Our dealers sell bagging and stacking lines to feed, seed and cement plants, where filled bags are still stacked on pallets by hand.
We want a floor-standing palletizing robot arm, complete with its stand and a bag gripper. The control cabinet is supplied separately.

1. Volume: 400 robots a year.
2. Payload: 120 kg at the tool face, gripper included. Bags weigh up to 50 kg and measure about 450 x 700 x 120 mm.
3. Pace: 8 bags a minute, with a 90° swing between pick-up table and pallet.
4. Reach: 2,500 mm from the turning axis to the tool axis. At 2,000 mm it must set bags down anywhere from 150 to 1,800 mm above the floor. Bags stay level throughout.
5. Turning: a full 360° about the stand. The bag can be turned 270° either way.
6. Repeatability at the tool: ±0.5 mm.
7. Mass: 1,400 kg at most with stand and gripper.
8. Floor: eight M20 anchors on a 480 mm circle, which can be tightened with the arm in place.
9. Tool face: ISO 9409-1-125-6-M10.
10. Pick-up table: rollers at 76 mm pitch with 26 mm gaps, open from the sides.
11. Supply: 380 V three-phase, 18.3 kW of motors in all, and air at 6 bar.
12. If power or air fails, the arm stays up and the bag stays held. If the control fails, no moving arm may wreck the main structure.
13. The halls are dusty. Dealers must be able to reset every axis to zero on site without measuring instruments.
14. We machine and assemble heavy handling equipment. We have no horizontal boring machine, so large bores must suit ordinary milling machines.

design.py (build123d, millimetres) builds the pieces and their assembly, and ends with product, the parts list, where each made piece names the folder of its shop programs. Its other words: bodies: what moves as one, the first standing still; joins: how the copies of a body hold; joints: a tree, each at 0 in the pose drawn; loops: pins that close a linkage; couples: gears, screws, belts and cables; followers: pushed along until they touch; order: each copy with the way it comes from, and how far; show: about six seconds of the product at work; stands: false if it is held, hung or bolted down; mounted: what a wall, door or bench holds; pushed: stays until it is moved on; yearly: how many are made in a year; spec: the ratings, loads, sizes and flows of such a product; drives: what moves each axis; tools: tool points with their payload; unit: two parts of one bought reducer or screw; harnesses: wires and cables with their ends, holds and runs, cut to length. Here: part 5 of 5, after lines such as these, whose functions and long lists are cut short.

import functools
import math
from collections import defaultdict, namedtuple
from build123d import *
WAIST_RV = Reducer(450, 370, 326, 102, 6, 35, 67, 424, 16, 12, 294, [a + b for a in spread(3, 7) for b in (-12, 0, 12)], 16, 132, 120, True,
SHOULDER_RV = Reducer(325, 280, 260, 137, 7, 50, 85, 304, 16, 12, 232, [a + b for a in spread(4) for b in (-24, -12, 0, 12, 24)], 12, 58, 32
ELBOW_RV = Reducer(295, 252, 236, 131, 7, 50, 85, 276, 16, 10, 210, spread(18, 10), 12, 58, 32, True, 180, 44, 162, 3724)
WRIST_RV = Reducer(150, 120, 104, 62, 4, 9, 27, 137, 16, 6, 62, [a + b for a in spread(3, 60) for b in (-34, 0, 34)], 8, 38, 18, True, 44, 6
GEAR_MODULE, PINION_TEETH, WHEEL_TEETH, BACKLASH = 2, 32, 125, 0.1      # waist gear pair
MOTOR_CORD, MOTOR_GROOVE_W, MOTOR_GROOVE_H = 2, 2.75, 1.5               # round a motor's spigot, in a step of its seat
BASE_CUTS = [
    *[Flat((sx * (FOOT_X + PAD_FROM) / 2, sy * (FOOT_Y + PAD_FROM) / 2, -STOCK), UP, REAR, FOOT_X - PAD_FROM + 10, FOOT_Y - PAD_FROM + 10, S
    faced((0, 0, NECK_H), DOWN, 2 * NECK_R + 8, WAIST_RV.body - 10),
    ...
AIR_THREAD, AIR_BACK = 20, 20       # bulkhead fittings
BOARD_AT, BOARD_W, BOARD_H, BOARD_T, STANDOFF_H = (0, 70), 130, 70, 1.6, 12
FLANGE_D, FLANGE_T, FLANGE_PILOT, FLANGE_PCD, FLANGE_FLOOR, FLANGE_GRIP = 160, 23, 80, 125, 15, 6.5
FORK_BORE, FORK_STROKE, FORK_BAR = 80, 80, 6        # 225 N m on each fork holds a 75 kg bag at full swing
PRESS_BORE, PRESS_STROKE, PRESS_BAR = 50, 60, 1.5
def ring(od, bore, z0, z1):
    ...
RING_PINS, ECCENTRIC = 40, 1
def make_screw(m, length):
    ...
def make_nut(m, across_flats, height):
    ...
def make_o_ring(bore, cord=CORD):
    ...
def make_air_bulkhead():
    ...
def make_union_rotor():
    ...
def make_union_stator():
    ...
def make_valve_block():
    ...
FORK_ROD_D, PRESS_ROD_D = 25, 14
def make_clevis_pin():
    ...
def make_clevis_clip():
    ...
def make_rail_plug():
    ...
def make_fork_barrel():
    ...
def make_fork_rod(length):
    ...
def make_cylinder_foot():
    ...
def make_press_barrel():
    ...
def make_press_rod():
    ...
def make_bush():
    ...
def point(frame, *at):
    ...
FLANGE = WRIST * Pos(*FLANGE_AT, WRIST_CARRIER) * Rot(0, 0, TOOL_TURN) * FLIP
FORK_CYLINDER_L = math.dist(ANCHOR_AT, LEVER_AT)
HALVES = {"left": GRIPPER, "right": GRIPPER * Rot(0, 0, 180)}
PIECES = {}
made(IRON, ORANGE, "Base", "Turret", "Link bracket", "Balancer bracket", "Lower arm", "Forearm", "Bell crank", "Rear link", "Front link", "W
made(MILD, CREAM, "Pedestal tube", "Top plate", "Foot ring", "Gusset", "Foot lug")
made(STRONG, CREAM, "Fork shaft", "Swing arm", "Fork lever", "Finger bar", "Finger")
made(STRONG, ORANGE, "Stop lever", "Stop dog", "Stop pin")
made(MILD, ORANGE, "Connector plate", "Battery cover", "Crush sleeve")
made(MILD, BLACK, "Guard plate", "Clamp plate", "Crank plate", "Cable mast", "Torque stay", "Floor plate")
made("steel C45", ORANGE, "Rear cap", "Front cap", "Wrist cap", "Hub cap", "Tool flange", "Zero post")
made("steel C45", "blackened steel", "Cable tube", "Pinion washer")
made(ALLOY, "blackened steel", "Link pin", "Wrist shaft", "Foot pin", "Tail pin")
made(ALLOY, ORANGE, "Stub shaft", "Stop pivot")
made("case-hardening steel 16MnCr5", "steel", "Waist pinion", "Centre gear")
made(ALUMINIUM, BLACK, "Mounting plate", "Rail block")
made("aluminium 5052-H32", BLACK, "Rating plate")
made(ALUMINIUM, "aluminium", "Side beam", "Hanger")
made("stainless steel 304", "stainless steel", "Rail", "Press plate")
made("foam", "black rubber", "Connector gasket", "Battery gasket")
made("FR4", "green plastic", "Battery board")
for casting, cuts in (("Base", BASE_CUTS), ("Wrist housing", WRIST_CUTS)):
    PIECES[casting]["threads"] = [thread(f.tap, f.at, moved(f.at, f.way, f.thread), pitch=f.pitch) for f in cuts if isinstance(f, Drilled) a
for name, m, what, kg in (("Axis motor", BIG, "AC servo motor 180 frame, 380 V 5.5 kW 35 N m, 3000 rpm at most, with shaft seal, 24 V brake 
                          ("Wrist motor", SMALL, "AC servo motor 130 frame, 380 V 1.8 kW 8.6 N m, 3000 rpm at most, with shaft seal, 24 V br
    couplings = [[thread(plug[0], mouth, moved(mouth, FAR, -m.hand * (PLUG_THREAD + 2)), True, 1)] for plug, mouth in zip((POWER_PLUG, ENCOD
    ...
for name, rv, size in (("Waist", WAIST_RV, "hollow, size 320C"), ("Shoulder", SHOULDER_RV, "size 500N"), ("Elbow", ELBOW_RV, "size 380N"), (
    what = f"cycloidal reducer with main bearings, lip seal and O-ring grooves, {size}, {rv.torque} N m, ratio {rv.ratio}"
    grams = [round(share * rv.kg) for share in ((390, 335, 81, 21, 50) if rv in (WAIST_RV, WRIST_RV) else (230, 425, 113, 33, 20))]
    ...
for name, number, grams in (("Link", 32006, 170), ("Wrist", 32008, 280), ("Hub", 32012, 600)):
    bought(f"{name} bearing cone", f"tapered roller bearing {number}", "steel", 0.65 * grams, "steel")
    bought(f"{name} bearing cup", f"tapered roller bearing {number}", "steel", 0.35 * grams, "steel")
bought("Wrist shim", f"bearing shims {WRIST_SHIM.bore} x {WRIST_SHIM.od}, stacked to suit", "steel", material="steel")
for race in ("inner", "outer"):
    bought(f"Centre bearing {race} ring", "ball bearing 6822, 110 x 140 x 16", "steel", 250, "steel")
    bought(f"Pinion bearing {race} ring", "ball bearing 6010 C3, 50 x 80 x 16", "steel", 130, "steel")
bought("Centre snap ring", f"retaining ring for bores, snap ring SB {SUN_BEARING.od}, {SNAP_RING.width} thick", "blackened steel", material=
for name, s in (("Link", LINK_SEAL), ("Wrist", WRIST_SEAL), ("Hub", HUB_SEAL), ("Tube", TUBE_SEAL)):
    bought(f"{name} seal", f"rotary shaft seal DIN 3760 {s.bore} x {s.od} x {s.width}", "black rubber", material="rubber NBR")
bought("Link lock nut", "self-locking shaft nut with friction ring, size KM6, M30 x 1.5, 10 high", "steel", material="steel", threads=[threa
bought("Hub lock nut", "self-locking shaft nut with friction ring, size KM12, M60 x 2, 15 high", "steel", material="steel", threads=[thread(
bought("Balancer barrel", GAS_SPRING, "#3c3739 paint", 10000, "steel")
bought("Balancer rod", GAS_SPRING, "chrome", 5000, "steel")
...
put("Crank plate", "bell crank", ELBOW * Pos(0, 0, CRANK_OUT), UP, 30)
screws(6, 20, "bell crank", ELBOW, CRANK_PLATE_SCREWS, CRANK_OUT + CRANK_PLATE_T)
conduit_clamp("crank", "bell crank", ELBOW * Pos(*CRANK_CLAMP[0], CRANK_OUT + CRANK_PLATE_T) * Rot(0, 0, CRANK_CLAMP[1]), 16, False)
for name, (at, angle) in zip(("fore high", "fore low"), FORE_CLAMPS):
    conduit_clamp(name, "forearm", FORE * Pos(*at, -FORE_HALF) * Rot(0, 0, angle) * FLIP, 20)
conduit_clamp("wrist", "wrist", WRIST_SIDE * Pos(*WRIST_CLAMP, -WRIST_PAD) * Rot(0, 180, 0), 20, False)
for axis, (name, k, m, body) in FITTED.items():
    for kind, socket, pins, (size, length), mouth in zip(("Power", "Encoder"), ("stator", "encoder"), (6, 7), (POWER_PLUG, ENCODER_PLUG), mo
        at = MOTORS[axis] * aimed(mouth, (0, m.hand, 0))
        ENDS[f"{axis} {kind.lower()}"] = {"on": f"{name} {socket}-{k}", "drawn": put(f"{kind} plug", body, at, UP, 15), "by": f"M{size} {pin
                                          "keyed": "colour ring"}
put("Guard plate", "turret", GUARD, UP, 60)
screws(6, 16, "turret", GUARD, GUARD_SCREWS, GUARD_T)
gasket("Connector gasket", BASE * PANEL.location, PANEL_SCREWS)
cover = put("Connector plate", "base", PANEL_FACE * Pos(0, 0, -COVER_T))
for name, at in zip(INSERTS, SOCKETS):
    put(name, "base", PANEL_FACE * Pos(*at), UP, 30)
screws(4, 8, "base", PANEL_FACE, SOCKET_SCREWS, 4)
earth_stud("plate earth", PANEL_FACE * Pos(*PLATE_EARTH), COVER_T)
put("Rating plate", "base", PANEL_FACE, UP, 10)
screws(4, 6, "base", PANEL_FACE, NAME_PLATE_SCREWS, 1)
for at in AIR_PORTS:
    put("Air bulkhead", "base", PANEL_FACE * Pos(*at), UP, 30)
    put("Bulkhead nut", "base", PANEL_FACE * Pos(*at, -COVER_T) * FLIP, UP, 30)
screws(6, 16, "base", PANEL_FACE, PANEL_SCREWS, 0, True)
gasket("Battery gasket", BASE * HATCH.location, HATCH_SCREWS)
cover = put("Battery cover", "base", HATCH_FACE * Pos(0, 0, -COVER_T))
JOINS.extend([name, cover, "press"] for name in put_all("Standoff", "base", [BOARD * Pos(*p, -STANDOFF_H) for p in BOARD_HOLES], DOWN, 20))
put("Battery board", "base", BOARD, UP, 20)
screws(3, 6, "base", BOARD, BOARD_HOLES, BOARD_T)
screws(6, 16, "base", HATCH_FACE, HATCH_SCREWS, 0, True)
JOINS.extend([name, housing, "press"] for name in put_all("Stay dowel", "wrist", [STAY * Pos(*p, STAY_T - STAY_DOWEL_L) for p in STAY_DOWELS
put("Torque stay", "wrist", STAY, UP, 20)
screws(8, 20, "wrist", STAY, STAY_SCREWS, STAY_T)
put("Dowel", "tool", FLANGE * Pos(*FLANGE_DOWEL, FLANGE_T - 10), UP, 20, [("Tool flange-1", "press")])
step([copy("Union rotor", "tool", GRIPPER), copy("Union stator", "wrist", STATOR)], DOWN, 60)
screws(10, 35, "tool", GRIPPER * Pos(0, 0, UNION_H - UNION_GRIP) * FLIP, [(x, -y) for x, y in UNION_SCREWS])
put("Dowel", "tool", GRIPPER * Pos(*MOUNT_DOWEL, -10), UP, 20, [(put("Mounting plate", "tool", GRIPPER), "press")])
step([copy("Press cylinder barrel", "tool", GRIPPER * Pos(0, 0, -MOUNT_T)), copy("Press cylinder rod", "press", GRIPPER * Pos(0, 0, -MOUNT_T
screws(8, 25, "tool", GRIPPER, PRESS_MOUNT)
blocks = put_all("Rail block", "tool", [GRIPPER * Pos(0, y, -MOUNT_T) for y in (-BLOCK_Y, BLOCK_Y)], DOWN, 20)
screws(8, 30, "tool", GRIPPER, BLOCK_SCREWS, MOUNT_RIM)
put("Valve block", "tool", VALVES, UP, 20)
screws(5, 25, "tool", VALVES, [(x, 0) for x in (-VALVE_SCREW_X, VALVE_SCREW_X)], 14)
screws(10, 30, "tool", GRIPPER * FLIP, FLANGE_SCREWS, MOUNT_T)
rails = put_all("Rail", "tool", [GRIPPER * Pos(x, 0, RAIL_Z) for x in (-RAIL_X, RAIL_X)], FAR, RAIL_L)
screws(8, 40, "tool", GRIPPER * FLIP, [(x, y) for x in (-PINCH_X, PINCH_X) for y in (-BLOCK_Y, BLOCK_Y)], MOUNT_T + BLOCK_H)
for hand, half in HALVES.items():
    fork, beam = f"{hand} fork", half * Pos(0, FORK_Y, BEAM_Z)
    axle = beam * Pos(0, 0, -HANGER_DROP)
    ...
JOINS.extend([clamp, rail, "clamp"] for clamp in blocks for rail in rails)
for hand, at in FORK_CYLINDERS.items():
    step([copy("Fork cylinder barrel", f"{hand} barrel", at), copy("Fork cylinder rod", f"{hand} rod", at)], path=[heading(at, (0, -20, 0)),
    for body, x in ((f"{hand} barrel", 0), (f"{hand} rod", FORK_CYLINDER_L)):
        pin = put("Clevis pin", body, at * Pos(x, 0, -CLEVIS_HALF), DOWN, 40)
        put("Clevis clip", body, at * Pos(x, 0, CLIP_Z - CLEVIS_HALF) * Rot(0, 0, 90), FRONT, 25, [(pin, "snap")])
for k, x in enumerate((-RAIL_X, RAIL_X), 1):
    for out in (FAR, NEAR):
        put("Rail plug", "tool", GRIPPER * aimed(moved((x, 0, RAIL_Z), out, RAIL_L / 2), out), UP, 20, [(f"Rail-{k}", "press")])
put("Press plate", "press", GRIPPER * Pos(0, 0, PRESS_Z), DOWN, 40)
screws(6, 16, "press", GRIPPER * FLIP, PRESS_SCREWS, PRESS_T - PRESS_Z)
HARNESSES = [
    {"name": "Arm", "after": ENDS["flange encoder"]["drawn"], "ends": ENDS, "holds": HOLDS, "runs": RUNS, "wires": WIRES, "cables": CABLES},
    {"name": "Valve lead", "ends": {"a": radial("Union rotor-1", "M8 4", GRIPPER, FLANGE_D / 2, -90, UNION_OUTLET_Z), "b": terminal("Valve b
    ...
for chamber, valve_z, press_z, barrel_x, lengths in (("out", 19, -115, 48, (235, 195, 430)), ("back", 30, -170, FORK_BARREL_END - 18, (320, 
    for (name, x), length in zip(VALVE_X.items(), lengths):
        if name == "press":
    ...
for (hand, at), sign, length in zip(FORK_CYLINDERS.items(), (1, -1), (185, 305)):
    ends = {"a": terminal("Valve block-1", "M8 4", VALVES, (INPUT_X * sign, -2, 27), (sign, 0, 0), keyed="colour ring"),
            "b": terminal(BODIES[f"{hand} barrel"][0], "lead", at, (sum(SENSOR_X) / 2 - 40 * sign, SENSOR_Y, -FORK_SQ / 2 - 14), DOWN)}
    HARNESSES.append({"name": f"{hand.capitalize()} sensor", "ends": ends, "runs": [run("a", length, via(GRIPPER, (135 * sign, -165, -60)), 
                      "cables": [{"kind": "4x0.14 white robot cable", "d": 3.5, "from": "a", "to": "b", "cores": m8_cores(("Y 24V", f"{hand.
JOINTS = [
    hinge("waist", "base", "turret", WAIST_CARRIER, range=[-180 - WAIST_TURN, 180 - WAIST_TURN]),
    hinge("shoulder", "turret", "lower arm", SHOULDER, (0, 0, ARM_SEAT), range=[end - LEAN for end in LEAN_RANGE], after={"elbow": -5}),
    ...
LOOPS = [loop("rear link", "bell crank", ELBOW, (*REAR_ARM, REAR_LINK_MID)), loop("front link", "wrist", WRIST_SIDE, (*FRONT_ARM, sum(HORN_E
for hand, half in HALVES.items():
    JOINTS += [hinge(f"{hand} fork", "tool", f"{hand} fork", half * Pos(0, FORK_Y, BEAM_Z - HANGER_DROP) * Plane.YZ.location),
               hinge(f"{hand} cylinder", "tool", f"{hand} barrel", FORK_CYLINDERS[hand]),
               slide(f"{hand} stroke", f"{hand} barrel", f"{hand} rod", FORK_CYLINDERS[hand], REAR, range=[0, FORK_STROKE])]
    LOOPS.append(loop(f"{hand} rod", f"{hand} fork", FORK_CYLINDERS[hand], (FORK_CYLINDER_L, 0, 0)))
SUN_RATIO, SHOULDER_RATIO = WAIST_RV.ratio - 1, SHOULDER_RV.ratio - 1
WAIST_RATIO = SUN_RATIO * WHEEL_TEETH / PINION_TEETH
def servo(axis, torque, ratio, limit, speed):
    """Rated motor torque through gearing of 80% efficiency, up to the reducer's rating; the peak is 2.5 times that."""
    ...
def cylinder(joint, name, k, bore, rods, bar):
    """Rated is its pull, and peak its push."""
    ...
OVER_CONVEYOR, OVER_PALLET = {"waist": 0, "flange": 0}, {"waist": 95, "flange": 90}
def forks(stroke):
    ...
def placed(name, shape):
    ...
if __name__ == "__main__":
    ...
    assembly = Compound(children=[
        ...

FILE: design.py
        *placed("Air bulkhead", make_air_bulkhead()),  # Air bulkhead
        *placed("Bulkhead nut", make_nut(AIR_THREAD, 30, 10)),  # Bulkhead nut
        *placed("Standoff", ring(4.2, 3, 0, STANDOFF_H)),  # Standoff
        *placed("Union rotor", make_union_rotor()),  # Union rotor
        *placed("Union stator", make_union_stator()),  # Union stator
        *placed("Press cylinder barrel", make_press_barrel()),  # Press cylinder barrel
        *placed("Press cylinder rod", make_press_rod()),  # Press cylinder rod
        *placed("Valve block", make_valve_block()),  # Valve block
        *placed("Cylinder foot", make_cylinder_foot()),  # Cylinder foot
        *placed("Fork bush", make_bush()),  # Fork bush
        *placed("Fork cylinder barrel", make_fork_barrel()),  # Fork cylinder barrel
        *placed("Fork cylinder rod", make_fork_rod(FORK_CYLINDER_L)),  # Fork cylinder rod
        *placed("Clevis pin", make_clevis_pin()),  # Clevis pin
        *placed("Clevis clip", make_clevis_clip()),  # Clevis clip
        *placed("Rail plug", make_rail_plug()),  # Rail plug
        *placed("O ring 110x2", make_o_ring(110, MOTOR_CORD)),  # O ring 110x2
        *placed("O ring 114x2", make_o_ring(114, MOTOR_CORD)),  # O ring 114x2
        *placed("O ring 115x3", make_o_ring(115)),  # O ring 115x3
        *placed("O ring 180x3", make_o_ring(180)),  # O ring 180x3
        *placed("O ring 200x3", make_o_ring(200)),  # O ring 200x3
        *placed("O ring 247x3", make_o_ring(247)),  # O ring 247x3
        *placed("O ring 264x3", make_o_ring(264)),  # O ring 264x3
        *placed("O ring 275x3", make_o_ring(275)),  # O ring 275x3
        *placed("O ring 365x3", make_o_ring(365)),  # O ring 365x3
        *placed("O ring 44x3", make_o_ring(44)),  # O ring 44x3
        *placed("O ring 90x3", make_o_ring(90)),  # O ring 90x3
        *placed("Painted screw M10x25", make_screw(10, 25)),  # Painted screw M10x25
        *placed("Painted screw M10x35", make_screw(10, 35)),  # Painted screw M10x35
        *placed("Painted screw M10x50", make_screw(10, 50)),  # Painted screw M10x50
        *placed("Painted screw M12x45", make_screw(12, 45)),  # Painted screw M12x45
        *placed("Painted screw M12x50", make_screw(12, 50)),  # Painted screw M12x50
        *placed("Painted screw M12x100", make_screw(12, 100)),  # Painted screw M12x100
        *placed("Painted screw M16x45", make_screw(16, 45)),  # Painted screw M16x45
        *placed("Painted screw M16x60", make_screw(16, 60)),  # Painted screw M16x60
        *placed("Painted screw M6x16", make_screw(6, 16)),  # Painted screw M6x16
        *placed("Painted screw M6x25", make_screw(6, 25)),  # Painted screw M6x25
        *placed("Painted screw M6x30", make_screw(6, 30)),  # Painted screw M6x30
        *placed("Painted screw M8x40", make_screw(8, 40)),  # Painted screw M8x40
        *placed("Painted screw M8x60", make_screw(8, 60)),  # Painted screw M8x60
        *placed("Screw M10x30", make_screw(10, 30)),  # Screw M10x30
        *placed("Screw M10x35", make_screw(10, 35)),  # Screw M10x35
        *placed("Screw M12x220", make_screw(12, 220)),  # Screw M12x220
        *placed("Screw M12x35", make_screw(12, 35)),  # Screw M12x35
        *placed("Screw M12x55", make_screw(12, 55)),  # Screw M12x55
        *placed("Screw M3x6", make_screw(3, 6)),  # Screw M3x6
        *placed("Screw M4x35", make_screw(4, 35)),  # Screw M4x35
        *placed("Screw M4x6", make_screw(4, 6)),  # Screw M4x6
        *placed("Screw M4x8", make_screw(4, 8)),  # Screw M4x8
        *placed("Screw M5x10", make_screw(5, 10)),  # Screw M5x10
        *placed("Screw M5x25", make_screw(5, 25)),  # Screw M5x25
        *placed("Screw M5x40", make_screw(5, 40)),  # Screw M5x40
        *placed("Screw M6x12", make_screw(6, 12)),  # Screw M6x12
        *placed("Screw M6x16", make_screw(6, 16)),  # Screw M6x16
        *placed("Screw M6x20", make_screw(6, 20)),  # Screw M6x20
        *placed("Screw M6x25", make_screw(6, 25)),  # Screw M6x25
        *placed("Screw M6x30", make_screw(6, 30)),  # Screw M6x30
        *placed("Screw M8x100", make_screw(8, 100)),  # Screw M8x100
        *placed("Screw M8x20", make_screw(8, 20)),  # Screw M8x20
        *placed("Screw M8x25", make_screw(8, 25)),  # Screw M8x25
        *placed("Screw M8x30", make_screw(8, 30)),  # Screw M8x30
        *placed("Screw M8x40", make_screw(8, 40)),  # Screw M8x40
        *placed("Screw M8x60", make_screw(8, 60)),  # Screw M8x60
        *placed("Screw M8x70", make_screw(8, 70)),  # Screw M8x70
    ])

product = {
    "name": "Four-axis palletizing robot, 120 kg, with bag gripper",
    "yearly": 400,

    "pieces": PIECES,
    "bodies": dict(BODIES),
    "joins": JOINS,
    "joints": JOINTS,
    "loops": LOOPS,
    "couples": [
        {"follows": "centre gear", "drive": "waist", "ratio": SUN_RATIO, "between": ["Waist input gear-1", "Waist crankshaft-1"], "unit": True},
        {"follows": "waist rotor", "drive": "centre gear", "ratio": -WHEEL_TEETH / PINION_TEETH, "between": ["Waist pinion-1", "Centre gear-1"]},
        *[{"follows": crank, "drive": "shoulder", "ratio": -RING_PINS, "between": [f"Shoulder crankshaft-{k}", "Shoulder reducer case-1"], "unit": True} for k, crank in enumerate(SHOULDER_CRANKS, 1)],
        {"follows": "shoulder rotor", "drive": SHOULDER_CRANKS[0], "ratio": -SHOULDER_RATIO / RING_PINS, "between": ["Shoulder input gear-1", "Shoulder crankshaft-1"], "unit": True},
        {"follows": "elbow rotor", "drive": "elbow", "ratio": ELBOW_RV.ratio, "between": ["Elbow input gear-1", "Elbow crankshaft-1"], "unit": True},
        {"follows": "flange rotor", "drive": "flange", "ratio": WRIST_RV.ratio, "between": ["Wrist input gear-1", "Wrist crankshaft-1"], "unit": True},
    ],
    "followers": [{"joint": "waist stop", "between": ["Stop pin-1", "Stop dog-1"], "pushed": True}],
    "drives": [
        servo("waist", 35, WAIST_RATIO, WAIST_RV.torque, 125), servo("shoulder", 35, SHOULDER_RATIO, SHOULDER_RV.torque, 110),
        servo("elbow", 35, ELBOW_RV.ratio, ELBOW_RV.torque, 110), servo("flange", 8.6, WRIST_RV.ratio, WRIST_RV.torque, 300),
        *[cylinder(f"{hand} stroke", "Fork", k, FORK_BORE, [FORK_ROD_D], FORK_BAR) for k, hand in enumerate(HALVES, 1)],
        cylinder("press", "Press", 1, PRESS_BORE, [PRESS_ROD_D] * 2, PRESS_BAR),
    ],
    "tools": [{"on": "Tool flange-1", "at": point(FLANGE, 0, 0, FLANGE_T), "payload_kg": 120}],
    "harnesses": HARNESSES,
    "order": ORDER,
    "show": [
        {"move": {**OVER_CONVEYOR, **forks(FORK_STROKE)}, "seconds": 0.4},
        {"move": {**OVER_CONVEYOR, "shoulder": 10, "elbow": -2}, "seconds": 0.6},
        {"move": {**OVER_CONVEYOR, **forks(0), "press": 35}, "seconds": 0.5},
        {"move": {**OVER_CONVEYOR, "shoulder": -18, "elbow": -16}, "seconds": 0.8},
        {"move": {**OVER_PALLET, "shoulder": 25, "elbow": -42}, "seconds": 1.5},
        {"move": {**OVER_PALLET, **forks(FORK_STROKE), "press": PRESS_STROKE}, "seconds": 0.5},
        {"move": {**OVER_PALLET, "shoulder": -5, "elbow": -28, "press": 0}, "seconds": 0.7},
        {"move": {**OVER_CONVEYOR, "shoulder": 0, "elbow": 0, **forks(0)}, "seconds": 1.4},
    ],
    "stands": False,
    "mounted": ["Foot ring-1", "Pedestal tube-1"],
    "spec": {"grams": 1240000, "volts": 380, "watts": 18300, "mates": [["Tool flange-1", "PCD 125"]]},
}
